**Kick-off: welding cobot cell**

Small fabrication shops can't find welders for repeat brackets and frames, and a fenced robot is too big and too dear for them. We'll sell them, from our catalogue, a complete cell: a six-axis collaborative arm with a MIG torch on a fixture table. Plan for 300 a year and a making cost of €24,000, welding equipment included.

**The arm**
- It carries 5 kg, torch and its mount included, at 900 mm reach.
- The three axes nearest the table reach 225°/s, the three at the wrist 250°/s.
- The torch returns to a taught point within 0.1 mm.
- It holds its place when power fails.
- The operator teaches it by leading the torch by hand and sets points there. A 400 N pull where he holds it must break nothing.
- The tool face is ISO 9409-1-50-4-M6.
- It is sealed to IP54, for grinding dust and spatter. Weld current must stay out of its bearings.

**The table**
- It takes the customer's 28 mm clamping tools, in holes at 100 mm pitch with one in the middle of each square.
- It carries 10,000 N of work and fixtures.
- Working height is 800 to 950 mm.
- It can be rolled through a 1,000 mm doorway with hoses unplugged, and stands firm for welding.

**The whole cell**
- It stands on 1.5 by 1.5 m of floor, hoses included, with the arm at rest over the table.
- It weighs at most 520 kg.
- It runs on 230 V and 400 V three-phase, welds at up to 350 A, and takes 15 kg wire reels and torches with a Euro plug.

We have lathes, mills, a large router, welding, painting and electronics assembly. Our suppliers do castings, forgings, mouldings, extrusions, sheet metal, rubber, grinding, heat treatment, circuit boards, drives and bearings.

**Design reasoning**

## What 5 kg at 900 mm asks of each axis

The torch will hang about 200 mm to one side of the last axis and 125 mm beyond the tool face, so I place the full 5 kg there. With the arm level and the wrist turned to hold it farthest out, the load stands 1.17 m from the shoulder: 5 × 9.81 × 1.17 = 57 N m. I estimate 10.8 kg of arm beyond the shoulder joint, centred at 0.62 m, which adds 66 N m.

| Axis | Static need, N m | Rated / peak, N m | Brake at the joint, N m |
|---|---|---|---|
| Base | none on a level floor | 140 / 204 | 240 |
| Shoulder | 123 | 140 / 204 | 240 |
| Elbow | 59 | 140 / 204 | 240 |
| Wrist 1 | 21 | 31 / 70 | 60 |
| Wrist 2 | 15 | 31 / 70 | 60 |
| Wrist 3 | 10 | 31 / 70 | 60 |

At 225°/s (3.93 rad/s), 140 N m needs 140 × 3.93 / 0.8 = 688 W, so the large motors are 700 W. The wrist needs 31 × 4.36 / 0.8 = 169 W, from 170 W motors.

## Layout choices

| Question | Chosen | Loses, and why |
|---|---|---|
| Arm layout | Shoulder, elbow and wrist 1 parallel, links side by side | Wrist axes meeting in one point: needs forks or belts, and more kinds of joint |
| Joint sizes | Three large, three small | All large: bought parts alone add 1.6 kg a wrist joint, about 38 N m, and the shoulder needs 161. All small: 31 against 123 |
| Reducer | Strain wave, 100:1 | Planetary with 3 arc minutes of play: 0.8 mm at 900 mm |
| Table top | 25 mm plate on ribs | 40 mm without ribs: stiff enough, but the cell comes to about 555 kg |
| Floor units | Under the table | On a trolley beside it: more floor |

Reach is 405 + 385 + 110 = 900 mm, from the shoulder axis to the flange axis.

## One cartridge, two sizes

Each joint is a cartridge that slides into a T-shaped housing: reducer, motor, brake, encoders and drive board in line. The reducer's crossed rollers carry the link, rated for 240 N m of tilt in the large joints and 64 in the small. A steel centre tube runs from the output through the hollow rotor. It guards the cable and carries the output encoder's ring to the back.

The front rotor bearing is held both ways. The rear one slides under a wave spring, so heat can't load them against each other. The brake is applied by a spring and sits on the fast shaft, where 2.4 N m becomes 240 at the joint.

Links meet at a spigot, Ø102 or Ø70. Radial countersunk screws draw the faces together, and two unevenly spaced pins take the torque and allow one position only. At 204 N m each large pin carries 204 / (2 × 0.048) = 2.1 kN, or 74 MPa over its 5 × 5.75 mm in the spigot. Axial screws would need a flange outside the tube. A rubber band covers the radial heads at every rim but the tool's.

The large output screws clamp only 6 mm of flange, too little for an M8 to stretch. Wedge-locking washers lengthen the grip to 8.5 mm and lock the screws.

## A table that stays flat after welding

The top is 1154 × 754 × 25 mm and sits in 2 mm rebates in sides 200 deep. The largest bay between ribs is 390 × 370 mm. With 10,000 N at its centre, a solid plate sags about 0.06 mm. The holes add to that; half the thickness would sag eight times as much.

The frame is welded and stress relieved first. Top and rims are then faced, and the top's holes bored, in one clamping on the router. The top stays bare because weld current returns through it.

Levelling castors, 1,500 kg each, let the table roll and stand. Full load plus about 420 kg of table and equipment is 1.4 t, or 360 kg a castor if the load is spread and all four feet are levelled. The rating comes from the worst case: all the load over one leg, on an uneven floor where that leg and the opposite one carry all 420 kg. Its castor then bears 1,020 + 210 = 1,230 kg, and one for 500 kg would be overloaded by 730.

## Teaching at the torch

A cranked holder carries joystick, display and eight buttons beside the torch. The torch lies in a split clamp, inside a phenolic sleeve that blocks weld current. The handle bolts to either side of the clamp. At 400 N its root sees 400 × 47.5 / 1340 = 14 MPa; 6061-T6 yields at about 240.

## Materials and processes at 300 cells a year

| Pieces | Material | Process |
|---|---|---|
| Top, sides | S355, 25 mm | cut, milled, welded, bored |
| Ribs, leg pads, leg plates | S355 | cut from plate |
| Legs, leg feet | S235 | sawn tube; turned |
| Pedestal, base, holder, clamp parts | 6061 | milled |
| Table nuts | C45 | turned |
| Joint housings | A356 | gravity die cast, machined |
| Upper arm, forearm | A356 | sand cast, machined |
| Caps | ABS | injection moulded |
| Bearing plates, motor cases, tool body, handle | 6061 | turned |
| Output flanges, tool plate | 7075 | turned |
| Rotor shafts, centre tubes, spacers | 42CrMo4 | turned, ground |
| Retainers; service plate, panel | 304; 5052 | laser cut |
| Bands; gaskets | EPDM; foam | cut from tube; die cut |
| Insulating sleeve | phenolic laminate | turned |
| Boards | FR4 | etched, reflowed |

The cost aim decides the housings. Milled from solid, most of each block would become chips. Three of each size per cell make 900 a year, which pays for metal dies. The two arm links come once per cell, so sand patterns are enough. Castings get 2 mm of stock on machined faces; caps get 1° of draft.

Reducers, motors, brakes, encoders, bearings, castors, torch, feeder, power source and controller are bought.

## Cable inside, hose outside

One cable enters the base. From there cores run from board to board through the centre tubes and the hollow links, with slack for a turn each way. Motors, brakes and logic have separate 48 V rails, so a stop cuts the motors while the encoders keep counting. The Ø18 torch hose stays outside, in an open clip and two ties, because wire won't feed through tight bends. The live wire lies on a plastic reel and hub and reaches the feeder in a conduit. From a full 300 mm reel, 103 wide, it comes to the conduit's eyelet at 22° at most, and the eyelet's mouth flares to 44°.

## Building it and opening it again

1. Weld, relieve and machine the table; bolt on legs and castors.
2. Build and run in each cartridge on the bench, then fit it to its housing and zero its encoders.
3. Bolt down pedestal and base, and join the links outward, threading the cable.
4. Fit the tool plate, caps, bands, holder and torch.
5. Set down the welding units and connect them.

For service, four screws open a cap, and everything behind the motor comes off by screws. With its cables released from their plugs, the bands beside it pushed aside and the screws under them out, a whole joint comes off.

## Check against the brief

One change required below isn't in the model yet: its handle has no catch.

| Target | Verdict |
|---|---|
| 5 kg | not shown yet: 123 of 140 N m at the shoulder, on estimated masses and without the torch hose, whose weight must be added |
| 900 mm | met: 900 |
| 225 and 250°/s | met for one axis with the 5 kg load: the shoulder takes 123 × 3.93 / 0.8 = 604 of 700 W, wrist 1 21 × 4.36 / 0.8 = 114 of 170; not for all six together at rated torque |
| 0.1 mm | to be tested; one step of the 19-bit encoder is 0.011 mm at 900 mm |
| Holds without power | met: 240 against 123 N m |
| 400 N pull | missed: a pull along the last axis tips its bearing with 400 × 0.22 = 88 N m, rated 64. With the arm stretched upward, a pull along the shoulder's axis tips that bearing with 400 × 1.16 = 464 N m, rated 240. The handle itself holds; its block is to be tested. With the arm level and stretched out, its weight and load already tip the base's bearing with 123 N m, which leaves (240 − 123) / 1.17 = 100 N for a downward pull. No cell may ship until the handle has a catch that lets go at 70 N, whichever way it is pulled; whether the arm can be led with less is to be tested |
| Tool face, 28 mm holes | met: four M6 on a 50 mm circle, Ø63 pilot; Ø28.1 holes at 100 mm, one in each square's middle |
| IP54 | to be tested: lip seals, O-rings and gaskets, but the rim screws' holes rely on thread locker and bands |
| Current kept out of bearings | to be tested, with the sleeve in place |
| 10,000 N | to be tested. With all of it over one leg on an uneven floor, that leg's castor bears 1,230 kg and is rated for 1,500 |
| 800–950 mm high | met: 870 |
| 1,000 mm doorway | met: 828 over the feeder's socket. On levelled feet the table stands firm: its weight resists tipping with 420 × 9.81 × 0.3 = 1,240 N m, against 123 from the arm |
| 1.5 × 1.5 m | met: about 1.30 × 1.21 |
| 520 kg | open: 487 on estimate, which leaves 33; to be weighed before release |
| Mains, 350 A, 15 kg reel, Euro plug | met by the bought units: 230 V cabinet, 400 V power source, source and torch for 350 A, a Euro plug on the torch's hose. The stand takes the common 15 kg reels of 300 mm, which one for 270 mm would shut out |
| €24,000 | not costed; shared joints, castings and bought welding units serve it, but the parts list must be priced before any release |

Trade-offs, and what they leave open:
- The supply gives 40 A, while six motors at full power would take 61, so the controller shares it out. The buyer is still to be asked whether all six must run flat out at once; if so, supply, 4 mm² cores and 45 A plugs must grow.
- There are no hard stops. Software limits keep the arm off the table and the hose from winding up. They must be proved safety-rated, or the joints need stops.
- The wrist's 70 N m peak exceeds its neighbour's 64 N m tilt rating, so it can't be used in full.
- A 400 N pull twists the handle block with 27 N m. If friction gives, its two M5 screws hold at up to 2.1 kN each, but the block shifts within their clearance. This is unsolved until the catch cuts the twist to 27 × 70 / 400 = 5 N m.
- Power source and controller stand on the floor and are moved separately.

design.py (build123d, millimetres) builds the pieces and their assembly, and ends with product, the parts list, where each made piece names the folder of its shop programs. Its other words: bodies: what moves as one, the first standing still; joins: how the copies of a body hold; joints: a tree, each at 0 in the pose drawn; couples: gears, screws, belts and cables; cables: drawn only; order: each copy with the way it comes from, and how far; show: about six seconds of the product at work; beside: lies by the product; carries: the load of its use; yearly: how many are made in a year; spec: the ratings, loads, sizes and flows of such a product; drives: what moves each axis; tools: tool points with their payload. Part 1 of 4:

FILE: design.py
"""Welding cell: a six-axis collaborative arm (5 kg, 900 mm) with a MIG torch, on a 28 mm system fixture table."""

import math
from functools import cache

from build123d import *


# ---------------------------------------------------------------- Table
TABLE_L, TABLE_SIDE, TABLE_Z = 1200, 200, 870
TABLE_W, PLATE_T, REBATE = 800, 25, 2
GRID, GRID_HOLE, GRID_CHAMFER = 100, 28.1, 1  # system 28 fixture holes
EARTH_X, EARTH_THREAD, LUG_T = -50, 10, 4
LUG_ANGLE, LUG_BARREL_L = 30, 24
EYE_THREAD, EYE_XS, EYE_Y = 8, (100, 400), 250  # for the screws that hold it on the mill; the inner four also take lifting eyes
BED_SCREW, BED_SEAT_D, BED_SEAT = 6, 18, 8  # long screws in the outer four hold the welded table on the router, with their heads under the face
ROOM_L, ROOM_W = TABLE_L - 2 * PLATE_T, TABLE_W - 2 * PLATE_T
TOP_L, TOP_W = ROOM_L + 2 * REBATE, ROOM_W + 2 * REBATE
RIB_T, RIB_H, RIB_X, RIB_PLAY = 10, 130, 200, 0.4
NOTCH_W, NOTCH_H = 46, 48  # room for a bolt behind each hole that a rib passes
LEG_X, LEG_Y, LEG_D = 510, 310, 80
LEG_WALL, PAD_W, PAD_T, PAD_Z = 4, 134, 12, 690
LEG_PLATE_W, LEG_PLATE_T, LEG_BOLTS, LEG_BOLT, LEG_VENT = 116, 10, 86, 10, 20
FOOT_D, FOOT_H, CASTOR_H = 86, 28, 165
FOOT_PLUG, FOOT_CUP, FOOT_FLOOR, CASTOR_STUD = 8, 56, 18, 12
LEG_L = PAD_Z - LEG_PLATE_T - FOOT_H - CASTOR_H
UNDER_TOP, ON_PAD = TABLE_SIDE / 2 - PLATE_T, PAD_Z + PAD_T - TABLE_Z + TABLE_SIDE / 2  # the rebates' shoulders, from a side's middle

# ---------------------------------------------------------------- Pedestal and base
ARM_X, ARM_Y = 370, -100
PEDESTAL_X, PEDESTAL_L, PEDESTAL_H, PEDESTAL_SLOPE, PEDESTAL_R = 425, 290, 64, 15, 12
PEDESTAL_W = 250
SADDLE_X, SADDLE_W, SADDLE_DEEP = 474, 44, 16
GRIP_X, GRIP_Z, GRIP_L, GRIP_W, GRIP_DEEP = 390, 38, 76, 13, 20  # finger slot for carrying
HOLD_XS, HOLD_BOLT, HOLD_POCKET, HOLD_SEAT = (300, 500), 12, 26, 16
BUSH_D, BUSH_L, BUSH_HEAD, BUSH_HEAD_T, BUSH_FLATS = 28, 20, 40, 8, 32  # nut that locates in a table hole
STOP_BOLT_AT = (550, -50)
BASE_H, BASE_FLANGE_D, BASE_FLANGE_T = 56, 152, 12
BASE_PCD, BASE_BOLT, BASE_THREAD_L, BASE_DOWEL, BASE_DOWEL_L, BASE_ROOM, BASE_ROOF = 136, 8, 16, 6, 10, 104, 8
BOX_W, BOX_H, BOX_FACE, BOX_BLEND = 78, 52, 80, 12
NAME_W, NAME_H, NAME_T, NAME_SCREWS = 70, 44, 1.5, (60, 34)
WINDOW_W, WINDOW_H, WINDOW_R, NAME_THREAD_L, INLET_THREAD, INLET_FACE, INLET_SPOT = 48, 28, 7, 8, 20, 58, 28

# ---------------------------------------------------------------- Links and pose
UPPER_ARM, FOREARM = 405, 385  # from axis to axis
SHOULDER_ANGLE, FOREARM_ANGLE, WRIST_ANGLE, TOOL_YAW = 114, 196, 172, 24
LINK_WALL, KNUCKLE_Z, KNUCKLE_DOME, KNUCKLE_BLEND = 4, 52, 46, 8
UPPER_ARM_ROWS = [(24, 101), (45, 90), (80, 86), (140, 85), (200, 89), (240, 100)]  # along, diameter
FOREARM_ROWS = [(10, 106, 76), (35, 102, 76), (60, 90, 73), (85, 78, 70), (110, 71, 67), (135, 67, 65), (160, 64, 63), (185, 62, 62),
                (210, 61, 61), (235, 60, 60), (260, 60, 60), (285, 60, 60), (300, 63, 63)]  # along, high, deep
SEAM_SLANT, CAP_DRAFT, CAP_CROWN, STUB_BLEND = 15, 1, 0.8, 3
GASKET_T, GASKET_GAP, DOWEL_GRIP = 1.5, 1, 0.02  # the caps' gaskets are of closed-cell EPDM foam
CAP_FOOT_D, SPOT_D, SPOT_DEEP = 6, 6.5, 1  # the caps' feet land on spot faces and set the gaskets' squeeze
FOAM_T, FOAM_GAP, FOAM_W = 2, 1.4, 2.5  # gaskets in a recess under the flat covers
RIM_CORD, RIM_GROOVE, SEAL_GRIP, RUBBER_GRIP = 1, 1.4, 0.2, 0.4  # O-ring in each socket's chamfer; oversize of seals and grommets
FIT, LEAD_IN, CAST_STOCK, BOARD_T = 0.04, 0.5, 2, 1.6  # play of a pilot, its chamfer, stock on castings
SPIGOT_PLAY, BOSS_WALL, CAP_R, CORE_R = 0.1, 1.5, 0.75, 2
RATIO = 100
JOURNAL_GRIP, SEAT_GRIP, SEAT_PLAY = 0.01, 0.01, 0.02  # bearings with C3 play: ground journals k5, fixed seat M6, floating seat G7
GEAR_PLAY, HUB_PLAY, DOWEL_PLAY, KEY_PLAY = 0.02, 0.01, 0.02, 0.02  # of the gear's pilot, the wave generator's, a dowel and the torch's key
SLOT_PLAY = 0.1  # of the brake hub's key in the shaft's slot
DRAW = 0.05  # a rim's countersinks lie so much deeper than its threads, and their cones draw the faces together
MARK_D, MARK_DEEP = 2, 0.2  # zero marks on housing and flange
O_RING_CORD, O_RING_STEP, O_RING_GROOVE, WAVE_SPRING_T = 1.5, 1.15, 2.1, 0.8
RETAINER_T, RETAINER_SCREW, RETAINER_SCREW_L, RETAINER_NIP, GROOVE_PLAY = 1.5, 2.5, 6, 0.15, 0.1  # the retainer also nips the narrowest bearing
PLATE_LIP, SPACER_T = 1, 2  # behind the front bearing: the lip on its outer ring, and the higher spacer on its inner ring
BRAKE_SUNK, BRAKE_STEP, BRAKE_STEP_L, SET_SCREW, RING_SCREW_L = 1, 1.2, 1.5, 3, 6
SENSOR_GAP, HEAD_LIP, OUT_RING_T = 0.4, 0.7, 4.5
TUBE_FLOAT = 0.2  # of the centre tube in its bearing; the aluminium case outgrows the tube by 0.04 when 50 K warmer
MOTOR_LEAD_ANGLE, BRAKE_LEAD_ANGLE, ENCODER_LEAD_ANGLE, ENCODER_OUTLET_ANGLE = 100, 270, 215, 250


class Joint:
    """The sizes of a joint. Z runs from the output flange's face toward the cap; the stub points along X."""

    def __init__(j, name, of):
        j.name = name
        # Housing and cap
        j.body_d, j.front, j.top, j.nose = of(120, 84), of(18, 15), of(162, 135), of(2, 1)
        j.stub_d, j.stub_x, j.stub_z = of(112, 78), of(64, 50), of(82, 60)
        j.seam, j.cap_edge = of(128, 92), of(13, 12)
        j.wall, j.cap_wall = of(4.5, 4), of(3, 2.6)
        j.cap_pcd, j.cap_screw, j.cap_screw_l, j.cap_seat = of(107, 72.6), of(3, 2.5), of(10, 8), of(2.8, 2.4)
        j.lug_d, j.lug_l = of(12, 10), of(17, 15)
        # Rim and band at every joint between links
        j.rim_d, j.socket_l = of(114, 81), of(11, 9)
        j.band_groove, j.band_t = of(1.5, 1.2), of(1.8, 1.5)  # the band is stretched into its groove
        j.spigot_d, j.spigot_bore = of(102, 70), of(88, 58)
        j.rim_screws, j.rim_screw, j.rim_screw_l = of(8, 6), of(4, 3), 10
        j.band_seat, j.spigot_l = j.rim_d - 2 * j.band_groove, j.socket_l - 0.5
        # Two pins, unevenly spaced, let a rim go together one way only, and take its torque
        j.rim_pin, j.rim_pin_l, j.rim_pin_z, j.rim_pin_angles = of(5, 4), of(10, 8), of(7, 5.8), (0, of(135, 120))
        j.slot_floor = j.rim_pin_z - j.rim_pin / 2 - 0.3
        # Output flange, its seal and its dowel
        j.face, j.skirt_d, j.skirt_bore, j.seal_d, j.seal_w = of(17, 14), of(95, 70), of(89, 64.5), of(110, 80), of(6, 5)
        j.out_d, j.out_pilot, j.out_pcd, j.out_w = of(77, 45), of(30, 20), of(48, 32), of(15, 11)
        j.out_screws, j.out_screw, j.out_screw_l = of(8, 6), of(8, 5), of(20, 12)
        j.out_dowel, j.out_dowel_l, j.out_dowel_pcd = of(5, 3), of(10, 8), of(58, 38)
        # Strain wave gear unit with the mounting sizes of size 25 or 17; the large one has the wide output bearing
        j.gear_size, j.gear_body, j.gear_d, j.gear_pilot, j.cup_d = of(25, 17), of(86, 63), of(107, 79), of(67, 48), of(62, 43)
        j.gear_seat, j.gear_z, j.gear_end, j.pilot_l, j.bore = of(31, 37), of(48, 37), of(58, 45), of(3, 2.5), of(108, 79.4)
        j.roller_z, j.race_end, j.tilt_nm, j.o_ring = of(37, 19.5), of(43, 25), of(240, 64), j.gear_pilot + 3
        j.gear_pcd, j.gear_screws, j.gear_screw, j.gear_screw_l = of(96, 71), of(10, 8), of(5, 4), of(45, 22)
        j.tie_screw, j.tie_screw_l = 3, of(16, 12)
        j.gear_dowel, j.gear_dowel_l, j.gear_dowel_in, j.gear_dowel_angle = of(5, 4), of(22, 18), of(8, 6), of(72, 90)
        j.flange_t, j.ledge_t = of(5, 4), of(10, 7)
        j.case_z = j.gear_end + j.flange_t
        j.ledge = j.case_z + j.flange_t
        # Rotor shaft, its bearings (bore, outside, width) and the centre tube
        j.hub_z, j.hub_d, j.hub_t, j.hub_pilot = of(57, 44.5), of(44, 30), of(5, 4), of(29, 19)
        j.hub_pcd, j.hub_screws, j.small_screw = of(35, 23.5), of(4, 3), of(3, 2.5)
        j.front_bearing, j.front_name, j.front_z = of((30, 42, 7), (17, 26, 5)), of(6806, 6803), of(64.5, 50.5)
        j.rear_bearing, j.rear_name, j.rear_z = of((25, 37, 7), (15, 24, 5)), of(6805, 6802), of(103, 79)
        j.spring_strip, j.spring_free = of(0.3, 0.25), of(2.5, 1.8)  # of the wave spring behind the rear bearing
        j.tube_bearing, j.tube_name = of((20, 27, 4), (12, 18, 4)), of(6704, 6701)
        j.shaft_bore, j.tube_d, j.tube_wall, j.tube_seal = of(21, 12.6), of(20, 12), of(1.5, 1), of((26, 4), (16, 3))
        # The front bearing is held both ways: its outer ring between a lip and a retainer, its inner ring between a shoulder and a spacer with a DIN 471 circlip
        j.front_end, j.lip_bore, j.retainer_d, j.retainer_pcd = j.front_z + j.front_bearing[2], of(39.4, 24.2), of(58, 43), of(52, 37)
        j.clip_groove, j.clip_t, j.clip_w, j.clip_lug, j.clip_eye = of(28.6, 16.2), of(1.5, 1), of(3.5, 2.3), of(5, 3.8), of(2, 1.7)
        j.clip_z, j.plate_end = j.front_end + SPACER_T, j.front_z + 5
        # Frameless motor and its case
        j.stator_d, j.rotor_d, j.stator_z, j.stator_end = of(76, 50), of(46, 28), of(73, 57), of(102, 78)
        j.case_d, j.case_end, j.stator_seat = of(86, 59), of(113, 87), j.stator_d - of(0.1, 0.08)  # still tight when 80 K warmer
        j.case_pilot = j.case_d - of(0.12, 0.1)  # turned small by what the shrunk-in stator swells it
        # Brake, whose disc floats on the square of a keyed hub
        j.brake_d, j.brake_z, j.brake_end, j.brake_pcd, j.brake_screw_l = of(60, 42), j.case_end - BRAKE_SUNK, of(128, 99), of(51, 35.5), of(35, 30)
        j.brake_hub, j.hub_square, j.key_w, j.key_z = of(31, 20.6), of(28, 18), of(4, 3), j.brake_end - 5
        # Encoders and drive board
        j.ring_d, j.ring_t, j.ring_z = of(38, 26), of(2.5, 2), j.brake_end + SET_SCREW + 0.6
        j.shaft_end = j.ring_z + j.ring_t
        j.head_z = j.shaft_end + 1
        j.head_end = j.head_z + HEAD_LIP + j.tube_bearing[2]
        j.tube_end = j.head_end + 0.6 + OUT_RING_T
        j.post_pcd, j.post_l, j.post_af = of(77, 50), 35, of(5.5, 4.5)
        j.board_z, j.board_d, j.board_hole, j.board_flat = j.case_end + j.post_l, of(85, 58), of(30, 17), of(30, 20)
        # Leads and their sockets (across, long, high)
        j.bus_d, j.bend, j.bus_lean, j.bus_socket = of(7, 5), of(21, 15), of(2, 1.5), of((18, 11, 7.4), (13, 8, 6))
        j.lead_r, j.lead_d, j.lead_hole, j.motor_socket = of(34.5, 24), of(4.5, 2.5), of(6, 4), of((13, 6, 7), (9, 4.6, 6))
        j.pin_pitch, j.pin_hole, j.bus_pitch, j.bus_hole = of(4.4, 3), of(1.8, 1.2), of(11, 8.4), of(2.6, 1.8)
        j.bus_z = j.board_z + BOARD_T + of(4, 3.6)
        # Ratings: N m at the joint (the motor's through 100:1 at 80 %, within the gear's limits), degrees a second, watts, N m of the brake
        j.rated, j.peak, j.speed, j.watts, j.brake_nm = of(140, 31), of(204, 70), of(225, 250), of(700, 170), of(2.4, 0.6)
        j.amps, j.peak_amps, j.bus_amps, j.plug_amps = of(16, 4.2), of(23, 9.5), of(45, 15), of(25, 10)  # the motor's, and those of bus and motor plugs
        j.grams = dict(spline=of(400, 180), bearing=of(400, 110), output=of(400, 105), cup=of(70, 25), wave=of(130, 50), stator=of(480, 150),
                       rotor=of(150, 42), brake=of(250, 95), disc=of(15, 6), hub=of(22, 12), ring=of(10, 4), out_ring=of(28, 14), head=of(40, 20))


LARGE = Joint("Large", lambda large, small: large)
SMALL = Joint("Small", lambda large, small: small)
UPPER_ARM_L = UPPER_ARM - 2 * LARGE.stub_x
FOREARM_L = FOREARM - SMALL.stub_x

# ---------------------------------------------------------------- Tool flange, ISO 9409-1-50-4-M6
TOOL_FACE, TOOL_LID_T, TOOL_KEY_Z, TOOL_KEY_D = -31, 3, -3, 8
ISO_D, ISO_H, ISO_PCD, ISO_SCREW, ISO_RECESS, ISO_RECESS_DEEP, ISO_DOWEL = 63, 6.5, 50, 6, 31.5, 6, 6
ISO_SEAT, TOOL_SOCKET_THREAD, TOOL_SOCKET_L, TOOL_LEAD_D, PANEL_PITCH = ISO_D + 0.06, 16, 9, 3, 0.5
TOOL_RIM = TOOL_FACE + ISO_H + TOOL_LID_T
TOOL_KEY_ANGLES, TOOL_LAMP_ANGLE, TOOL_PORT_ANGLE = (250, 290), 270, 220
TOOL_BOARD_D, TOOL_BOARD_PCD, TOOL_BOARD_SCREW, TOOL_BOARD_SCREW_L, TOOL_SPACER_L = 52, 42, 2.5, 10, 4
TOOL_BOARD_HOLE, TOOL_BOARD_HOLE_X, TOOL_BUS_X = 5, -5.5, 3
TOOL_BACK = TOOL_RIM + SMALL.spigot_l
TOOL_BOARD_Z = TOOL_BACK + TOOL_SPACER_L

# ---------------------------------------------------------------- Torch holder
HOLDER_W, HOLDER_LIP, HOLDER_SEAT, HOLDER_ARCH, HOLDER_KNEE, HOLDER_INSTEP = 68, 5, 32, 30, 20, 12
SLOPE, SLOPE_X, SLOPE_L, SLOPE_T = 45, 41, 168, 38
CLAMP_TILT, CLAMP_T, CLAMP_REACH, CLAMP_BORE, CLAMP_GAP, CLAMP_CAP, CLAMP_CORNER = 15, 28, 44, 40, 1, 28, 10
CLAMP_SCREW, CLAMP_SCREWS, CLAMP_SEAT, KEY_W, KEY_DEEP = 6, 52, 10, 6, 3
KEYWAY_W, SLIT_W, KEY_HEAD, SEAT_COLLAR_D, SEAT_END_PLAY = KEY_W + KEY_PLAY, 6.2, 4, 43, 0.3
PIT_D, PIT_DEEP, BLOCK_PITS, CAP_PITS = 4, 5, [(-23, 13), (-7, -28)], [(7, -28), (15, -20), (14, 28)]  # small blind holes in the clamp's top
TONGUE_L, TONGUE_ROOT, TONGUE_TIP, TONGUE_T, TONGUE_R, TONGUE_SCREW, TONGUE_SCREW_X = 17, 30, 42, 14, 3.5, 5, 10
TONGUE_PLAY, TONGUE_DOWEL, TONGUE_DOWEL_L, TONGUE_DOWELS = 0.08, 4, 16, 24  # play a side, and the two dowels that locate the clamp
POCKET_L, POCKET_W, POCKET_DEEP, POCKET_R = 142, 56, 30, 7
WELL_D, WELL_DEEP, DUCT_D, DUCT_Z, SEAT_SCREW_Z = 34, 28, 10, -20, -17  # the flange covers the well, from which a drilling leads to the keypad
PANEL_L, PANEL_W, PANEL_T, PANEL_R, PANEL_SCREWS = 160, 64, 2, 5, (151, 52)
STICK_X, STICK_FLANGE, STICK_HOLE, STICK_SCREWS = -45, 46, 34, 34
DISPLAY_X, DISPLAY_W, BUTTON_D, BUTTON_PITCH = -4, 26, 12, 0.75
BUTTONS = [(22 + 18 * row, side * 18) for row in range(3) for side in (-1, 1)] + [(31, 0), (49, 0)]
KEYPAD_X, KEYPAD_L, KEYPAD_W, KEYPAD_Z = 24, 88, 52, -14
HANDLE_BLOCK, HANDLE_BLOCK_R, HANDLE_BLOCK_X, HANDLE_SCREW_X, HANDLE_SCREWS, HANDLE_SCREW = (40, 52), 2, -11, -22, 14, 5
HANDLE_AT, HANDLE_D, HANDLE_L, HANDLE_ROUND = (-7, -70), 24, 105, 10
COLLAR_D, COLLAR_FLATS, COLLAR_T = 30, 27, 5
HANDLE_SEAT, HANDLE_BOLT, HANDLE_BOLT_SEAT = 12, 8, 19
PANEL_THREAD_L, CLAMP_THREAD_L, HANDLE_SCREW_THREAD_L, HANDLE_THREAD_L = 7, 11.5, 9.5, 14
SLEEVE_GRIP = 0.1
TORCH_D, TORCH_TOP, NECK_D, NECK_STRAIGHT, NECK_R, NECK_BEND, NECK_END = 34, 127, 16, 118, 90, 36, 72
NOZZLE_D, NOZZLE_L, HOSE_D = 22, 78, 18
STRAP_W, UPPER_STRAP_AT, FORE_STRAP_AT, HOSE_OFF = 16, 82, 222, (215, 156)
HOSE_CLIP_AT, HOSE_CLIP_OFF, HOSE_CLIP_BORE = (-50, TABLE_Z - 50), 30, 26  # in a hole of the right side

# ---------------------------------------------------------------- Units round the arm: where they stand, and their sizes
WELDER_AT, WELDER_L, WELDER_W, WELDER_H, WELDER_END = (188, -33), 496, 220, 425, 46
CONTROLLER_AT, CONTROLLER = (-343, -30), (164, 314, 305)
PENDANT_AT, PENDANT = (-187, -55), (134, 60, 236)
FEEDER_AT, FEEDER = (114, 328), (184, 130, 162)
SPOOL_AT, SPOOL_D, SPOOL_W, SPOOL_HUB = (490, 245, 1087), 300, 103, 50
FEEDER_HOLES, SPOOL_HOLES = [(0, 300), (200, 300)], [(400, 200), (500, 300)]  # where their pins stand in the table
WIRE_EXIT, WIRE_L, WIRE_YAW, WIRE_FALL = (-29, 84, 33), 205, 45, 10  # the wire's straight line through the feeder, out at its back
GUIDE_AT, GUIDE_TILT = (-188, 0, -134), 13  # on the reel's middle plane, aimed between the full and the empty reel's underside
GUIDE_L, GUIDE_BOSS, GUIDE_PEG, GUIDE_PEG_L, CONDUIT_D = 26, 18, 10, 14, 8
EYELET_HEAD, EYELET_HEAD_T, EYELET_SHANK_L, EYELET_BORE, FLARE_R, FLARE_L = 16, 6, 10, 2, 20, 14
EYELET_GRIP = 0.1  # still tight when the nylon guide is warm and damp
STAND_FOOT_T, GUARD_Z = 8, -106
SPINDLE_D, REEL_CORE, REEL_CHEEK = 30, 100, 3
WORK_AT = (-385, -175)

# ---------------------------------------------------------------- Screws: pitch, head, key and clearance hole for each thread
PITCH = {2.5: 0.45, 3: 0.5, 4: 0.7, 5: 0.8, 6: 1, 8: 1.25, 10: 1.5, 12: 1.75, 16: 1.5, 20: 1.5}
HEAD = {2.5: 4.5, 3: 5.5, 4: 7, 5: 8.5, 6: 10, 8: 13, 10: 16, 12: 18}
KEY = {2.5: 2, 3: 2.5, 4: 3, 5: 4, 6: 5, 8: 6, 10: 8, 12: 10}
CLEAR = {2.5: 2.9, 3: 3.4, 4: 4.5, 5: 5.5, 6: 6.6, 8: 9, 10: 11, 12: 13.5}
SUNK_HEAD, SUNK_BELOW = 2.24, 0.25  # ISO 10642: head over thread, and how far it lies under a round face
LOCK_WASHER, LOCK_WASHER_T = {8: (13.5, 8.7), 10: (16.6, 10.7)}, 2.5  # DIN 25201-4 wedge-locking pairs: outside and bore
AIR = 0.2  # a hole starts this far above its face

UP, DOWN = (Align.CENTER, Align.CENTER, Align.MIN), (Align.CENTER, Align.CENTER, Align.MAX)


# ================================================================ Features
def tan(degrees):
    return math.tan(math.radians(degrees))


def polar(radius, degrees, z=0):
    return Vector(radius * math.cos(math.radians(degrees)), radius * math.sin(math.radians(degrees)), z)


def chamfered(points):
    """A turned outline (diameter, z), in which a third number breaks that corner."""
    out = []
    for k, (d, z, *size) in enumerate(points):
        here = Vector(d / 2, z)
        for other in (points[k - 1], points[(k + 1) % len(points)]) if size else ():
            corner = here + (Vector(other[0] / 2, other[1]) - here).normalized() * size[0]
            out.append((2 * corner.X, corner.Y))
        if not size:
            out.append((d, z))
    return out


def half_section(points):
    """The sketch of a turned outline, to be revolved about Z."""
    with BuildSketch(Plane.XZ) as section:
        Polygon(*[(d / 2, z) for d, z in chamfered(points)], align=None)
    return section.sketch


def ring_section(d, bore, z0, z1, edge=0):
    corner = (edge,) if edge else ()
    return half_section([(bore, z0), (d, z0, *corner), (d, z1, *corner), (bore, z1)])


def on_circle(pcd, count, z=0, start=0, down=False):
    """Places on a bolt circle; their Z points out of the face, which looks up or down."""
    return [Pos(polar(pcd / 2, start + 360 * k / count, z)) * Rot(180 * down, 0, 0) for k in range(count)]


def on_side(d, z, angle):
    """A place on a round face, with its Z pointing outward."""
    return Rot(0, 0, angle) * Pos(d / 2, 0, z) * Rot(0, 90, 0)


def on_corners(length, width, z=0):
    return [Pos(x * length / 2, y * width / 2, z) for x in (-1, 1) for y in (-1, 1)]


def drill(places, d, depth):
    with Locations(*[place * Pos(0, 0, AIR) for place in places]):
        Cylinder(d / 2, depth + AIR, align=DOWN, mode=Mode.SUBTRACT)


def core_d(thread):
    return round(thread - PITCH[thread] + 0.001, 2 if thread < 3 else 1)


def core_depth(thread, depth):
    return depth + 2.5 * PITCH[thread]


def pointed(places, d, depth):
    """Blind holes that end in the drill's point."""
    drill(places, d, depth)
    with Locations(*[place * Pos(0, 0, -depth) for place in places]):
        Cone(0, d / 2, d / 2 / tan(59), align=DOWN, mode=Mode.SUBTRACT)


def tap(places, thread, depth):
    drill(places, thread, depth)
    pointed(places, core_d(thread), core_depth(thread, depth))


def ream(places, d, depth):
    drill(places, d, depth)
    pointed(places, round(d - 0.2, 1), depth + 0.5)


def countersink(places, thread, depth, below=0, above=AIR):
    """Clearance holes for ISO 10642 screws."""
    head = SUNK_HEAD * thread + 2 * (below + above)
    drill(places, CLEAR[thread], depth)
    with Locations(*[place * Pos(0, 0, above) for place in places]):
        Cone(0, head / 2, head / 2, align=DOWN, mode=Mode.SUBTRACT)


def counterbore(places, thread, seat, depth):
    """Clearance holes for ISO 4762 screws, whose heads bear at the depth of seat."""
    drill(places, CLEAR[thread], depth)
    drill(places, HEAD[thread] + 1, seat)


def rim_places(j, d, z=0):
    """The radial screws that join a socket to a spigot."""
    return [on_side(d, z + j.socket_l / 2, (k + 0.5) * 360 / j.rim_screws) for k in range(j.rim_screws)]


def rim_screw_places(j, d, z=0):
    return rim_places(j, d - 2 * SUNK_BELOW, z)


def rim_pin_places(j, d, z=0):
    return [on_side(d, z + j.rim_pin_z, angle) for angle in j.rim_pin_angles]


def rim_pin_seats(j, z=0):
    """The inner ends of a socket's pins, whose outer ends lie just under the band."""
    return rim_pin_places(j, j.band_seat - 0.6 - 2 * j.rim_pin_l, z)


def pin_slot(j, angle):
    """The slot in a spigot's end that takes a pin."""
    with BuildSketch() as slot, Locations(Rot(0, 0, angle)):
        SlotCenterPoint(((j.spigot_d + j.spigot_bore) / 4 + 1, 0), (j.spigot_bore / 2 - 1, 0), j.rim_pin + DOWEL_PLAY)
    return slot.sketch


def pin_slots(j, at=Pos()):
    for angle in j.rim_pin_angles:
        extrude(at * Pos(0, 0, j.slot_floor) * pin_slot(j, angle), j.socket_l, mode=Mode.SUBTRACT)


def spigot_relief(j):
    """What is cut away round a spigot that stands on z = 0."""
    d, far = j.spigot_d - SPIGOT_PLAY, j.body_d + 6
    return half_section([(d, 0), (far, 0), (far, 40), (0, 40), (0, j.spigot_l), (d, j.spigot_l, LEAD_IN)])


def socket_relief(j):
    """What is cut away at a socket whose mouth lies on z = 0: the end face, the bore and the band's seat."""
    far = j.rim_d + 10
    return half_section([(0, -20), (far, -20), (far, j.socket_l), (j.band_seat, j.socket_l), (j.band_seat, 0), (j.spigot_d, 0, RIM_GROOVE),
                         (j.spigot_d, j.socket_l), (0, j.socket_l)])


def spigot_threads(j, at=Pos()):
    drill([at * place for place in rim_places(j, j.spigot_d)], j.rim_screw, (j.spigot_d - j.spigot_bore) / 2 + 1)


def socket_holes(j, at=Pos(), d=None):
    d = d or j.band_seat
    wall = (d - j.spigot_d) / 2 + 1
    countersink([at * place for place in rim_places(j, d, DRAW)], j.rim_screw, wall, SUNK_BELOW, 1)
    drill([at * place for place in rim_pin_places(j, d)], j.rim_pin - DOWEL_GRIP, wall)


# ================================================================ Table
def grid_holes(length, width):
    """Holes at the corners of every 100 mm square, and one in its middle."""
    rows = int(width / GRID) * 2 - 1
    places = []
    for row in range(rows):
        count = int(length / GRID) - row % 2
        places += [((k - (count - 1) / 2) * GRID, (row - (rows - 1) / 2) * GRID / 2) for k in range(count)]
    return places


def perforated_plate(length, width, holes):
    with BuildPart() as plate:
        Box(length, width, PLATE_T, align=DOWN)
        with Locations(*holes):
            CounterSinkHole(GRID_HOLE / 2, GRID_HOLE / 2 + GRID_CHAMFER, PLATE_T + 1, counter_sink_angle=90)
    return plate.part


def rebated_side(length, span, room):
    """The top, the leg pads and any side that meets it lie in rebates on its inner face."""
    with BuildPart() as side:
        add(perforated_plate(length, TABLE_SIDE, grid_holes(span, TABLE_SIDE)))
        with BuildSketch(Plane.XY.offset(-PLATE_T)):
            Rectangle(length, TABLE_SIDE)
            with Locations((0, (UNDER_TOP + ON_PAD) / 2)):
                Rectangle(room, UNDER_TOP - ON_PAD, mode=Mode.SUBTRACT)
        extrude(amount=REBATE, mode=Mode.SUBTRACT)
    return side.part


LIFTING_EYES = [place for x in EYE_XS for place in on_corners(2 * x, 2 * EYE_Y)]
BED_SCREWS = on_corners(2 * EYE_XS[1], 2 * EYE_Y)


@cache
def make_table_top():
    """After welding it is faced together with the sides' rims and bored, and left bare, because the weld current returns through it. It is oiled, not nitrided."""
    with BuildPart() as top:
        add(perforated_plate(TOP_L, TOP_W, grid_holes(TABLE_L, TABLE_W)))
        drill(LIFTING_EYES, EYE_THREAD, PLATE_T)
        drill(BED_SCREWS, BED_SEAT_D, BED_SEAT)
    return top.part


@cache
def make_long_side():
    with BuildPart() as side:
        add(rebated_side(TABLE_L, TABLE_L, ROOM_L))
        drill([Pos(EARTH_X, 0)], EARTH_THREAD, PLATE_T)
    return side.part


@cache
def make_short_side():
    return rebated_side(TOP_W, TABLE_W, TOP_W)


def rib(length, slots):
    """A rib, with its upper edge on y = 0. Slots (x, y) halve it into the ribs that cross it."""
    with BuildPart() as plate:
        with BuildSketch():
            Rectangle(length, RIB_H, align=(Align.CENTER, Align.MAX))
            with GridLocations(GRID, 0, int(length / GRID), 1):
                RectangleRounded(NOTCH_W, 2 * NOTCH_H, 10, mode=Mode.SUBTRACT)
            with Locations(*[(end * length / 2, PLATE_T - TABLE_SIDE / 2) for end in (-1, 1)]):
                RectangleRounded(NOTCH_H, NOTCH_W, 10, mode=Mode.SUBTRACT)
            with Locations(*slots):
                Rectangle(RIB_T + RIB_PLAY, RIB_H - NOTCH_H + RIB_PLAY, mode=Mode.SUBTRACT)
        extrude(amount=RIB_T)
    return plate.part


@cache
def make_long_rib():
    return rib(ROOM_L, [(x, -RIB_H) for x in (-RIB_X, RIB_X)])


@cache
def make_cross_rib():
    return rib(ROOM_W, [(0, -NOTCH_H)])


@cache
def make_leg_pad():
    with BuildPart() as pad:
        Box(PAD_W, PAD_W, PAD_T, align=UP)
        drill(on_corners(LEG_BOLTS, LEG_BOLTS, PAD_T), LEG_BOLT, PAD_T)
    return pad.part


@cache
def make_leg_plate():
    with BuildPart() as plate:
        with BuildSketch():
            RectangleRounded(LEG_PLATE_W, LEG_PLATE_W, 10)
            Circle(LEG_VENT / 2, mode=Mode.SUBTRACT)
            with GridLocations(LEG_BOLTS, LEG_BOLTS, 2, 2):
                Circle(CLEAR[LEG_BOLT] / 2, mode=Mode.SUBTRACT)
        extrude(amount=LEG_PLATE_T)
    return plate.part


@cache
def make_leg():
    with BuildPart() as leg:
        revolve(ring_section(LEG_D, LEG_D - 2 * LEG_WALL, 0, LEG_L), Axis.Z)
    return leg.part


def leg_foot_profile():
    plug, top = LEG_D - 2 * LEG_WALL - 0.6, FOOT_H + FOOT_PLUG
    return [(CASTOR_STUD, 0), (FOOT_D, 0, 2), (FOOT_D, FOOT_H, 1), (plug, FOOT_H), (plug, top, 1), (FOOT_CUP, top), (FOOT_CUP, FOOT_FLOOR), (CASTOR_STUD, FOOT_FLOOR)]


@cache
def make_leg_foot():
    with BuildPart() as foot:
        revolve(half_section(leg_foot_profile()), Axis.Z)
    return foot.part


# ================================================================ Pedestal and base
HOLD_PLACES = [(x - PEDESTAL_X, side * GRID) for x in HOLD_XS for side in (-1, 1)]
BASE_ON_PEDESTAL = Pos(ARM_X - PEDESTAL_X, 0, PEDESTAL_H)
STOP_ON_PEDESTAL = Pos(STOP_BOLT_AT[0] - PEDESTAL_X, STOP_BOLT_AT[1] - ARM_Y, PEDESTAL_H)
PEDESTAL_POCKETS = [(-50, 150, 150, PEDESTAL_H - 24), (68, 64, 150, PEDESTAL_H - SADDLE_DEEP - 10)]  # x, long, wide, deep


@cache
def make_pedestal():
    with BuildPart() as pedestal:
        with BuildSketch():
            RectangleRounded(PEDESTAL_L, PEDESTAL_W, PEDESTAL_R)
        extrude(amount=PEDESTAL_H)
        with BuildSketch(Plane.YZ):  # sloping front and back above an upright foot
            inset = (PEDESTAL_H - HOLD_SEAT) * tan(PEDESTAL_SLOPE)
            Polygon((PEDESTAL_W / 2, HOLD_SEAT), (PEDESTAL_W / 2, PEDESTAL_H), (PEDESTAL_W / 2 - inset, PEDESTAL_H), align=None)
            mirror(about=Plane.YZ)
        extrude(amount=PEDESTAL_L, both=True, mode=Mode.SUBTRACT)
        with Locations((SADDLE_X - PEDESTAL_X, 0, PEDESTAL_H)):
            Box(SADDLE_W, PEDESTAL_W, SADDLE_DEEP, align=DOWN, mode=Mode.SUBTRACT)
        with BuildSketch(Plane.XZ.offset(PEDESTAL_W / 2)), Locations((GRIP_X - PEDESTAL_X, GRIP_Z)):
            SlotOverall(GRIP_L, GRIP_W)
        extrude(amount=-GRIP_DEEP - inset, mode=Mode.SUBTRACT)
        for x, length, width, deep in PEDESTAL_POCKETS:
            with BuildSketch(), Locations((x, 0)):
                RectangleRounded(length, width, PEDESTAL_R)
            extrude(amount=deep, mode=Mode.SUBTRACT)
        for x, y in HOLD_PLACES:  # bolt pockets, open to the slope
            with BuildSketch(Plane.XY.offset(HOLD_SEAT)), Locations((x, y * 1.2)):
                SlotCenterToCenter(0.4 * GRID, HOLD_POCKET, rotation=90)
            extrude(amount=PEDESTAL_H, mode=Mode.SUBTRACT)
        drill([Pos(x, y, HOLD_SEAT) for x, y in HOLD_PLACES], CLEAR[HOLD_BOLT], HOLD_SEAT)
        drill([STOP_ON_PEDESTAL], GRID_HOLE, PEDESTAL_H)
        tap([BASE_ON_PEDESTAL * place for place in on_circle(BASE_PCD, 4, start=45)], BASE_BOLT, BASE_THREAD_L)
        ream([BASE_ON_PEDESTAL * place for place in on_circle(BASE_PCD, 2)], BASE_DOWEL - DOWEL_GRIP, BASE_DOWEL_L)
    return pedestal.part


def table_nut_profile():
    return [(HOLD_BOLT, 0), (BUSH_HEAD, 0, 1), (BUSH_HEAD, BUSH_HEAD_T, 0.5), (BUSH_D - 0.1, BUSH_HEAD_T), (BUSH_D - 0.1, BUSH_HEAD_T + BUSH_L, 1), (HOLD_BOLT, BUSH_HEAD_T + BUSH_L)]


@cache
def make_table_nut():
    with BuildPart() as nut:
        revolve(half_section(table_nut_profile()), Axis.Z)
        Box(BUSH_FLATS, 2 * BUSH_HEAD, 4 * BUSH_L, mode=Mode.INTERSECT)
    return nut.part


def gasket_recess(length, width, radius):
    with BuildSketch() as recess:
        RectangleRounded(length + 2 * FOAM_W, width + 2 * FOAM_W, radius + FOAM_W)
    return recess.sketch


@cache
def make_foam_gasket(length, width, radius):
    """A frame round an opening; it lies flat on z = 0."""
    with BuildPart() as gasket:
        with BuildSketch():
            add(gasket_recess(length, width, radius))
            RectangleRounded(length, width, radius, mode=Mode.SUBTRACT)
        extrude(amount=FOAM_T)
    return gasket.part


WINDOW, IN_RECESS = (WINDOW_W, WINDOW_H, WINDOW_R), Pos(0, 0, -(FOAM_T + FOAM_GAP) / 2)
NAME_PLACE = Pos(0, -BOX_FACE, BOX_H / 2 - BASE_H) * Rot(90, 0, 0)
INLET_PLACE = on_side(2 * INLET_FACE, -BASE_H / 2 + 2, 90)


def base_outline(d):
    """The round body or flange with the box on its front."""
    with BuildSketch() as outline:
        Circle(d / 2)
        with Locations((0, -BOX_FACE / 2)):
            RectangleRounded(BOX_W, BOX_FACE, 4)
        fillet([v for v in outline.vertices() if abs(abs(v.X) - BOX_W / 2) < 0.01 and abs(math.hypot(v.X, v.Y) - d / 2) < 0.01], BOX_BLEND)
    return outline.sketch


@cache
def make_base():
    """Its spigot stands on z = 0."""
    j = LARGE
    with BuildPart() as base:
        extrude(Pos(0, 0, -BASE_H) * base_outline(BASE_FLANGE_D), BASE_FLANGE_T)
        extrude(Pos(0, 0, -BASE_H) * base_outline(j.body_d), BOX_H)
        revolve(half_section([(0, -BASE_H), (j.body_d, -BASE_H), (j.body_d, 0, j.nose), (j.spigot_d, 0), (j.spigot_d, j.spigot_l), (0, j.spigot_l)]), Axis.Z)
        revolve(spigot_relief(j), Axis.Z, mode=Mode.SUBTRACT)
        drill([Pos(0, 0, j.spigot_l)], j.spigot_bore, BASE_H)
        drill([Pos(0, 0, -BASE_H) * Rot(180, 0, 0)], BASE_ROOM, BASE_H - BASE_ROOF)
        spigot_threads(j)
        pin_slots(j)
        drill(on_circle(BASE_PCD, 4, BASE_FLANGE_T - BASE_H, 45), CLEAR[BASE_BOLT], BASE_FLANGE_T)
        drill(on_circle(BASE_PCD, 2, BASE_FLANGE_T - BASE_H), BASE_DOWEL + 0.03, BASE_FLANGE_T)
        with BuildSketch(Plane(NAME_PLACE)):  # service window
            RectangleRounded(WINDOW_W, WINDOW_H, WINDOW_R)
        extrude(amount=-BOX_FACE / 2, mode=Mode.SUBTRACT)
        extrude(Plane(NAME_PLACE) * gasket_recess(*WINDOW), -FOAM_GAP, mode=Mode.SUBTRACT)
        tap([NAME_PLACE * place for place in on_corners(*NAME_SCREWS)], 3, NAME_THREAD_L)
        drill([INLET_PLACE * Pos(0, 0, 5)], INLET_SPOT, 5)
        drill([INLET_PLACE], INLET_THREAD, 12)
    return base.part


@cache
def make_service_plate():
    with BuildPart() as plate:
        with BuildSketch():
            RectangleRounded(NAME_W, NAME_H, 3)
            with GridLocations(*NAME_SCREWS, 2, 2):
                Circle(CLEAR[3] / 2, mode=Mode.SUBTRACT)
        extrude(amount=NAME_T)
    return plate.part


# ================================================================ Joints: housing, cap and band
def stub(j):
    """The shoulder of a housing's stub, with Z pointing outward."""
    return Pos(j.stub_x, 0, j.stub_z) * Rot(0, 90, 0)


def seam(j, lift=0):
    """The slanted plane on which the cap sits."""
    return Plane(Pos(0, 0, j.seam) * Rot(0, -SEAM_SLANT, 0)).offset(lift)


def on_seam(j, lift=0):
    """The four cap screws, where they pass the seam."""
    return [Pos(p.X, p.Y, j.seam + p.X * tan(SEAM_SLANT) + lift) for p in (polar(j.cap_pcd / 2, 45 + 90 * k) for k in range(4))]


@cache
def housing_skin(j):
    """Barrel and stub, running on past their machined ends."""
    with BuildPart() as skin:
        Cylinder(j.body_d / 2, j.top, rotation=(0, 0, 180), align=UP)
        with BuildSketch(Plane.YZ), Locations((0, j.stub_z)):
            Circle(j.stub_d / 2)
        extrude(amount=j.stub_x + j.socket_l + 2 * CAST_STOCK)
        fillet(skin.edges().filter_by(GeomType.BSPLINE), STUB_BLEND)
    return skin.part


@cache
def housing_room(j):
    """The cored hollow: gear pocket, ledge, motor room with the cap's lugs, and the way into the stub."""
    pocket, throat, room = j.bore - 2 * CAST_STOCK, j.case_d - 2 * CAST_STOCK, j.body_d - 2 * j.wall
    ledge_end = j.ledge + j.ledge_t
    with BuildPart() as way:
        with BuildSketch(Plane.YZ), Locations((0, j.stub_z)):
            Circle(j.spigot_bore / 2)
        bore = extrude(amount=j.stub_x + j.socket_l + 2 * CAST_STOCK)
        Cylinder(j.body_d / 2, j.top, rotation=(0, 0, 180), align=UP, mode=Mode.SUBTRACT)
        fillet(way.edges().filter_by(GeomType.BSPLINE), CORE_R)
        add(split(bore, Plane.XY.offset(ledge_end), mode=Mode.PRIVATE))
    with BuildPart() as hollow:
        revolve(half_section([(0, 0), (pocket, 0), (pocket, j.ledge - CAST_STOCK, 2), (throat, j.ledge - CAST_STOCK), (throat, ledge_end),
                              (room, ledge_end, 1.5), (room, j.top), (0, j.top)]), Axis.Z)
        add(way.part)
        with Locations(*on_seam(j, j.lug_d / 2 - j.lug_l)):
            Cylinder(j.lug_d / 2, j.top, align=UP, mode=Mode.SUBTRACT)
            Cone(j.lug_d / 4, j.lug_d / 2, j.lug_d / 4, align=DOWN, mode=Mode.SUBTRACT)
    return hollow.part


def gear_screw_places(j, z):
    return on_circle(j.gear_pcd, j.gear_screws, z, 180 / j.gear_screws, down=True)


def gear_dowel_place(j, z):
    """It lets the cartridge into its housing one way only."""
    return on_circle(j.gear_pcd, 1, z, j.gear_dowel_angle, down=True)


def housing_mark(j):
    """It faces the flange's mark when the joint stands at its zero."""
    return [on_side(j.body_d, j.front + j.seal_w + 3, 180)]


def cap_thread_l(j):
    return j.cap_screw_l - j.cap_seat - GASKET_GAP - SPOT_DEEP + 1.5


@cache
def make_housing(j):
    seal_end = j.front + j.seal_w + 0.5
    with BuildPart() as housing:
        add(housing_skin(j))
        add(housing_room(j), mode=Mode.SUBTRACT)
        split(bisect_by=seam(j), keep=Keep.BOTTOM)
        add(stub(j) * revolve(spigot_relief(j), Axis.Z, mode=Mode.PRIVATE), mode=Mode.SUBTRACT)
        revolve(half_section([(0, 0), (j.body_d + 2, 0), (j.body_d + 2, j.front + j.nose + 1), (j.body_d - 2 * j.nose, j.front), (j.seal_d, j.front, LEAD_IN), (j.seal_d, seal_end),
                              (j.bore, seal_end), (j.bore, j.ledge), (j.case_d, j.ledge), (j.case_d, j.ledge + j.ledge_t + 1), (0, j.ledge + j.ledge_t + 1)]), Axis.Z, mode=Mode.SUBTRACT)
        drill(gear_screw_places(j, j.ledge), j.gear_screw, j.ledge_t + 2)
        drill(gear_dowel_place(j, j.ledge), j.gear_dowel - DOWEL_GRIP, j.ledge_t + 2)
        pointed(housing_mark(j), MARK_D, MARK_DEEP)
        spigot_threads(j, stub(j))
        pin_slots(j, stub(j))
        drill(on_seam(j, 2), SPOT_D, 2 + SPOT_DEEP)
        tap(on_seam(j, -SPOT_DEEP), j.cap_screw, cap_thread_l(j))
    return housing.part


@cache
def cap_skin(j, inset=0):
    """The cap's outside, or with an inset its inside, running on below the seam."""
    low, high = j.stub_z - 20, j.top - CAP_CROWN - inset
    radius = lambda z: j.body_d / 2 - inset - (z - j.seam) * tan(CAP_DRAFT)
    flat = radius(high) - j.cap_edge + inset - 1
    with BuildPart() as skin:
        with BuildSketch(Plane.XZ) as section:
            Polygon((0, low), (radius(low), low), (radius(high), high), (flat, high), (flat - 1, high + CAP_CROWN), (0, high + CAP_CROWN), align=None)
            fillet(section.vertices().sort_by_distance((radius(high), high, 0))[0], j.cap_edge - inset)
        revolve(axis=Axis.Z)
    return skin.part


@cache
def cap_room(j):
    """The cap's inside, round the bosses of its four screws."""
    radius = HEAD[j.cap_screw] / 2 + CAP_R + BOSS_WALL
    with BuildPart() as room:
        add(cap_skin(j, j.cap_wall))
        with Locations(*on_seam(j, -4)):
            Cone(radius, radius + 70 * tan(CAP_DRAFT), 70, align=UP, mode=Mode.SUBTRACT)
        fillet(room.edges().filter_by(GeomType.BSPLINE), CAP_R)
    return room.part


def cap_pins(j):
    """The screws' wells and holes."""
    with BuildPart() as pins:
        with Locations(*on_seam(j, GASKET_GAP + j.cap_seat)):
            radius = HEAD[j.cap_screw] / 2 + CAP_R
            Cone(radius, radius + 70 * tan(0.6), 70, align=UP)
        fillet([edge for edge in pins.edges().filter_by(GeomType.CIRCLE) if edge.radius < radius + 0.1], CAP_R)
        with Locations(*on_seam(j, GASKET_GAP + j.cap_seat)):
            Cone(CLEAR[j.cap_screw] / 2 - 0.05, CLEAR[j.cap_screw] / 2 + 0.05, j.cap_seat + GASKET_GAP + SPOT_DEEP, align=DOWN)
    return pins.part


@cache
def make_cap(j):
    with BuildPart() as cap:
        add(cap_skin(j))
        add(cap_room(j), mode=Mode.SUBTRACT)
        split(bisect_by=seam(j, GASKET_GAP), keep=Keep.TOP)
        with Locations(*on_seam(j, -SPOT_DEEP)):  # feet
            Cone(CAP_FOOT_D / 2 - 4 * tan(CAP_DRAFT), CAP_FOOT_D / 2, 4, align=UP)
        add(cap_pins(j), mode=Mode.SUBTRACT)
    return cap.part


@cache
def make_gasket(j):
    """It lies flat on z = 0."""
    stretch, outer = 1 / math.cos(math.radians(SEAM_SLANT)), j.body_d / 2 - 0.4
    holes = [(p.position.X * stretch, p.position.Y) for p in on_seam(j)]
    with BuildPart() as gasket:
        with BuildSketch() as ring:
            Ellipse(outer * stretch, outer)
            Ellipse((outer - 3.6) * stretch, outer - 3.6, mode=Mode.SUBTRACT)
            with Locations(*holes):
                Circle(SPOT_D / 2 + 1.75)
            fillet([v for v in ring.vertices() if min(math.dist((v.X, v.Y), hole) for hole in holes) < 6 and math.hypot(v.X / stretch, v.Y) > outer - 3.7], 1.5)
            with Locations(*holes):
                Circle(SPOT_D / 2, mode=Mode.SUBTRACT)
        extrude(amount=GASKET_T)
    return gasket.part


@cache
def make_band(j):
    with BuildPart() as band:
        revolve(ring_section(j.rim_d, j.rim_d - 2 * j.band_t, 0.2, j.socket_l - 0.2), Axis.Z)
    return band.part


# ================================================================ Joints: turned pieces
def flange_back(j):
    """From a flange's rim round its seal skirt to the pilot on the gear."""
    end = j.front + j.seal_w + 0.5
    return [(j.rim_d, j.face, LEAD_IN), (j.skirt_d, j.face), (j.skirt_d, end, LEAD_IN), (j.skirt_bore, end), (j.skirt_bore, j.face),
            (j.out_pilot, j.face, LEAD_IN), (j.out_pilot, j.socket_l, LEAD_IN), (j.spigot_d, j.socket_l)]


def output_flange_profile(j):
    return [(j.spigot_d, 0, RIM_GROOVE), (j.band_seat, 0), (j.band_seat, j.socket_l), (j.rim_d, j.socket_l), *flange_back(j)]


def out_screw_places(j):
    return on_circle(j.out_pcd, j.out_screws, j.socket_l, down=True)


def out_dowel_place(j, z):
    return on_circle(j.out_dowel_pcd, 1, z, 180 / j.out_screws, down=True)


def flange_mark(j):
    return [on_side(j.rim_d, (j.socket_l + j.face) / 2, 180)]


def flange_holes(j):
    drill(out_screw_places(j), CLEAR[j.out_screw], j.face - j.socket_l)
    drill(out_dowel_place(j, j.socket_l), j.out_dowel - DOWEL_GRIP, j.face - j.socket_l)
    pointed(flange_mark(j), MARK_D, MARK_DEEP)


@cache
def make_output_flange(j):
    with BuildPart() as flange:
        revolve(half_section(output_flange_profile(j)), Axis.Z)
        flange_holes(j)
        socket_holes(j)
    return flange.part


def tie_screw_places(j, z):
    return on_circle(j.gear_pcd, 2, z)


def race_d(bearing, outer):
    """How far a shoulder may reach over the inner or the outer ring of a ball bearing."""
    bore, d, _ = bearing
    return round(bore + (d - bore) * (0.68 if outer else 0.32), 1)

def bearing_plate_profile(j):
    """The bearing goes in from the gear's side, and stands a little proud of its seat, so that the retainer nips it."""
    seat, pilot, recess = j.front_bearing[1] - SEAT_GRIP, j.stator_seat - FIT, j.retainer_d + 1
    step, floor, end = j.gear_end + j.pilot_l + 0.3, j.front_z + RETAINER_NIP, j.front_end + PLATE_LIP
    return [(j.gear_pilot, j.gear_end, 0.3), (j.gear_d, j.gear_end, LEAD_IN), (j.gear_d, j.case_z, LEAD_IN), (pilot, j.case_z), (pilot, j.plate_end, LEAD_IN),
            (seat + 6, j.plate_end), (seat + 6, end, 0.3), (j.lip_bore, end), (j.lip_bore, j.front_end), (seat, j.front_end), (seat, floor, 0.3),
            (recess, floor), (recess, step), (j.gear_pilot, step)]


def retainer_places(j, z):
    return on_circle(j.retainer_pcd, 3, z, down=True)


@cache
def make_bearing_plate(j):
    with BuildPart() as plate:
        revolve(half_section(bearing_plate_profile(j)), Axis.Z)
        drill(gear_screw_places(j, j.gear_end), CLEAR[j.gear_screw], j.flange_t)
        drill(gear_dowel_place(j, j.gear_end), j.gear_dowel + 0.2, j.flange_t)
        drill(tie_screw_places(j, j.case_z), CLEAR[j.tie_screw], j.flange_t)
        drill(retainer_places(j, j.front_z), RETAINER_SCREW, j.plate_end - j.front_z)
    return plate.part


@cache
def make_retainer(j):
    """It lies flat on z = 0."""
    with BuildPart() as retainer:
        with BuildSketch():
            Circle(j.retainer_d / 2)
            Circle(race_d(j.front_bearing, True) / 2 + 0.3, mode=Mode.SUBTRACT)
            with PolarLocations(j.retainer_pcd / 2, 3):
                Circle(CLEAR[RETAINER_SCREW] / 2, mode=Mode.SUBTRACT)
        extrude(amount=RETAINER_T)
    return retainer.part


def motor_case_profile(j):
    seat, width = j.rear_bearing[1] + SEAT_PLAY, j.rear_bearing[2]
    lip, floor, wall, outside = race_d(j.rear_bearing, True), j.rear_z + width + WAVE_SPRING_T, j.stator_end + 2, j.case_pilot
    relief, recess = j.ledge + j.ledge_t + 1, j.brake_d + FIT
    return [(j.stator_seat, j.case_z, LEAD_IN), (j.gear_d, j.case_z, LEAD_IN), (j.gear_d, j.ledge, 0.3), (outside, j.ledge), (outside, relief), (j.case_d - 1, relief + 1.5),
            (j.case_d - 1, j.case_end, LEAD_IN), (recess, j.case_end, 0.3), (recess, j.brake_z), (lip, j.brake_z), (lip, floor), (seat, floor), (seat, wall, LEAD_IN),
            (j.stator_d - 3, wall), (j.stator_d - 3, j.stator_end), (j.stator_seat, j.stator_end)]


def brake_screw_places(j, z):
    return on_circle(j.brake_pcd, 3, z)


def post_places(j, z):
    return on_circle(j.post_pcd, 3, z, 60)


POST_STUD = 4


@cache
def make_motor_case(j):
    with BuildPart() as case:
        revolve(half_section(motor_case_profile(j)), Axis.Z)
        drill(gear_screw_places(j, j.case_z), CLEAR[j.gear_screw], j.flange_t)
        drill(gear_dowel_place(j, j.case_z), j.gear_dowel + 0.2, j.flange_t)
        countersink(tie_screw_places(j, j.ledge), j.tie_screw, j.flange_t)
        drill(brake_screw_places(j, j.case_end), j.small_screw, j.case_end - j.stator_end)
        tap(post_places(j, j.case_end), j.small_screw, POST_STUD + 0.7)
        pointed([Pos(polar(j.lead_r, MOTOR_LEAD_ANGLE, j.case_end))], j.lead_hole, j.case_end - j.stator_end)
    return case.part


def shoulder_d(j):
    """What bears on either face of the front bearing's inner ring stays clear of its seals."""
    return race_d(j.front_bearing, False) - 0.4


def rotor_shaft_profile(j, stock=0):
    """Its two journals and the wave generator's pilot are ground, and are turned with stock on their diameter."""
    grip, pilot = JOURNAL_GRIP + stock, j.hub_pilot - HUB_PLAY + stock
    front, (rear, _, rear_w), (seal_d, seal_w) = j.front_bearing[0], j.rear_bearing, j.tube_seal
    nose, back, shoulder = j.hub_z - 2, j.hub_z + j.hub_t, shoulder_d(j)
    return [(seal_d, nose, 0.3), (pilot, nose, 0.3), (pilot, j.hub_z), (j.hub_d, j.hub_z, 0.3), (j.hub_d, back, 0.3), (shoulder, back), (shoulder, j.front_z),
            (front + grip, j.front_z), (front + grip, j.clip_z), (front - 0.1, j.clip_z + 0.3),
            (front - 0.1, j.rear_z, max(0.2, (front - race_d(j.rear_bearing, False)) / 2 + 0.2)), (rear + grip, j.rear_z), (rear + grip, j.rear_z + rear_w),
            (rear - 0.1, j.rear_z + rear_w + 0.3), (rear - 0.1, j.shaft_end, 0.3), (j.shaft_bore, j.shaft_end), (j.shaft_bore, nose + seal_w), (seal_d, nose + seal_w)]


def key_seat(j):
    """On the shaft's surface, where the slot for the brake hub's key ends."""
    return on_side(j.rear_bearing[0] - 0.1, j.key_z, 180)


@cache
def make_rotor_shaft(j):
    with BuildPart() as shaft:
        revolve(half_section(rotor_shaft_profile(j)), Axis.Z)
        revolve(ring_section(j.hub_d, j.clip_groove, j.clip_z - GROOVE_PLAY, j.clip_z + j.clip_t), Axis.Z, mode=Mode.SUBTRACT)
        drill(on_circle(j.hub_pcd, j.hub_screws, j.hub_z, down=True), j.small_screw, j.hub_t)
        with BuildSketch(Plane(key_seat(j))):  # slot for the key, open at the shaft's end
            SlotCenterPoint((j.key_z - j.shaft_end, 0), (0, 0), j.key_w + SLOT_PLAY)
        extrude(amount=-j.key_w, mode=Mode.SUBTRACT)
    return shaft.part


def bearing_spacer_profile(j, stock=0):
    """It lies on z = 0. Both faces are ground, and are turned with stock."""
    bore, d = j.front_bearing[0] + FIT, shoulder_d(j)
    return [(bore, -stock), (d, -stock), (d, SPACER_T + stock), (bore, SPACER_T + stock)]


@cache
def make_bearing_spacer(j):
    """It keeps the circlip off the bearing's outer ring and seal, and lifts it above the plate's lip, where it has room to spread."""
    with BuildPart() as spacer:
        revolve(half_section(bearing_spacer_profile(j)), Axis.Z)
    return spacer.part


def centre_tube_profile(j, stock=0):
    """It is ground all along: tight in the gear's output, and a push fit in its bearing."""
    bore, d = j.tube_d - 2 * j.tube_wall, j.tube_d - HUB_PLAY + stock
    return [(bore, j.face, 0.3), (d, j.face, 0.3), (d, j.tube_end, 0.3), (bore, j.tube_end, 0.3)]


@cache
def make_centre_tube(j):
    with BuildPart() as tube:
        revolve(half_section(centre_tube_profile(j)), Axis.Z)
    return tube.part


def bus_pins(j):
    """The heavy pins of a bus socket, as (x, y, hole): 48 V, its return, and in the large one the fused feed for the wrist."""
    return [(0, side * j.bus_pitch / 2, j.bus_hole) for side in (1, -1)] + [(3.3, 0, SMALL.bus_hole)] * (j is LARGE)


@cache
def make_drive_board(j):
    with BuildPart() as board:
        with BuildSketch():
            Circle(j.board_d / 2)
            with Locations((j.board_flat, 0)):
                Rectangle(j.board_d, j.board_d, align=(Align.MIN, Align.CENTER), mode=Mode.SUBTRACT)
            Circle(j.board_hole / 2, mode=Mode.SUBTRACT)
            with Locations(*post_places(j, 0)):
                Circle(j.small_screw / 2 + 0.1, mode=Mode.SUBTRACT)
        extrude(amount=BOARD_T)
        at = socket_places(j)  # pins that carry the motors' current
        drill([at["motor"] * Pos(0, k * j.pin_pitch) for k in (-1, 0, 1)], j.pin_hole, BOARD_T)
        for x, y, hole in bus_pins(j):
            drill([at[name] * Pos(x, y) for name in ("tube", "stub")], hole, BOARD_T)
    return board.part


# ================================================================ Joints: bought parts
@cache
def make_ring(d, bore, z0, z1, edge=0):
    """A plain ring: a spring, an encoder's track."""
    with BuildPart() as ring:
        revolve(ring_section(d, bore, z0, z1, edge), Axis.Z)
    return ring.part


@cache
def make_race(bearing, outer):
    """A ring of a ball bearing, whose balls are drawn as a ridge on the inner ring."""
    bore, d, width = bearing
    land, middle = bore + 0.32 * (d - bore) + 0.4 * outer, width / 2
    track = [(land, 0), (land, middle - 1), (land + 2, middle), (land, middle + 1), (land, width)]
    with BuildPart() as ring:
        revolve(half_section(track + ([(d, width, 0.3), (d, 0, 0.3)] if outer else [(bore, width), (bore, 0)])), Axis.Z)
    return ring.part


@cache
def make_circlip(j):
    """DIN 471, lying on z = 0 in its groove."""
    inner, lug = j.clip_groove / 2, j.clip_lug / 2
    eyes = [polar(inner + lug - 0.1, side * math.degrees((lug + 0.7) / (inner + lug))) for side in (-1, 1)]
    with BuildPart() as clip:
        with BuildSketch():
            with Locations((-0.2 * j.clip_w, 0)):
                Circle(inner + 0.8 * j.clip_w)
            with Locations(*eyes):
                Circle(lug + 0.1)
                Circle(j.clip_eye / 2, mode=Mode.SUBTRACT)
            Circle(inner, mode=Mode.SUBTRACT)
            Rectangle(j.clip_groove, 1.6, align=(Align.MIN, Align.CENTER), mode=Mode.SUBTRACT)
        extrude(amount=j.clip_t)
    return clip.part
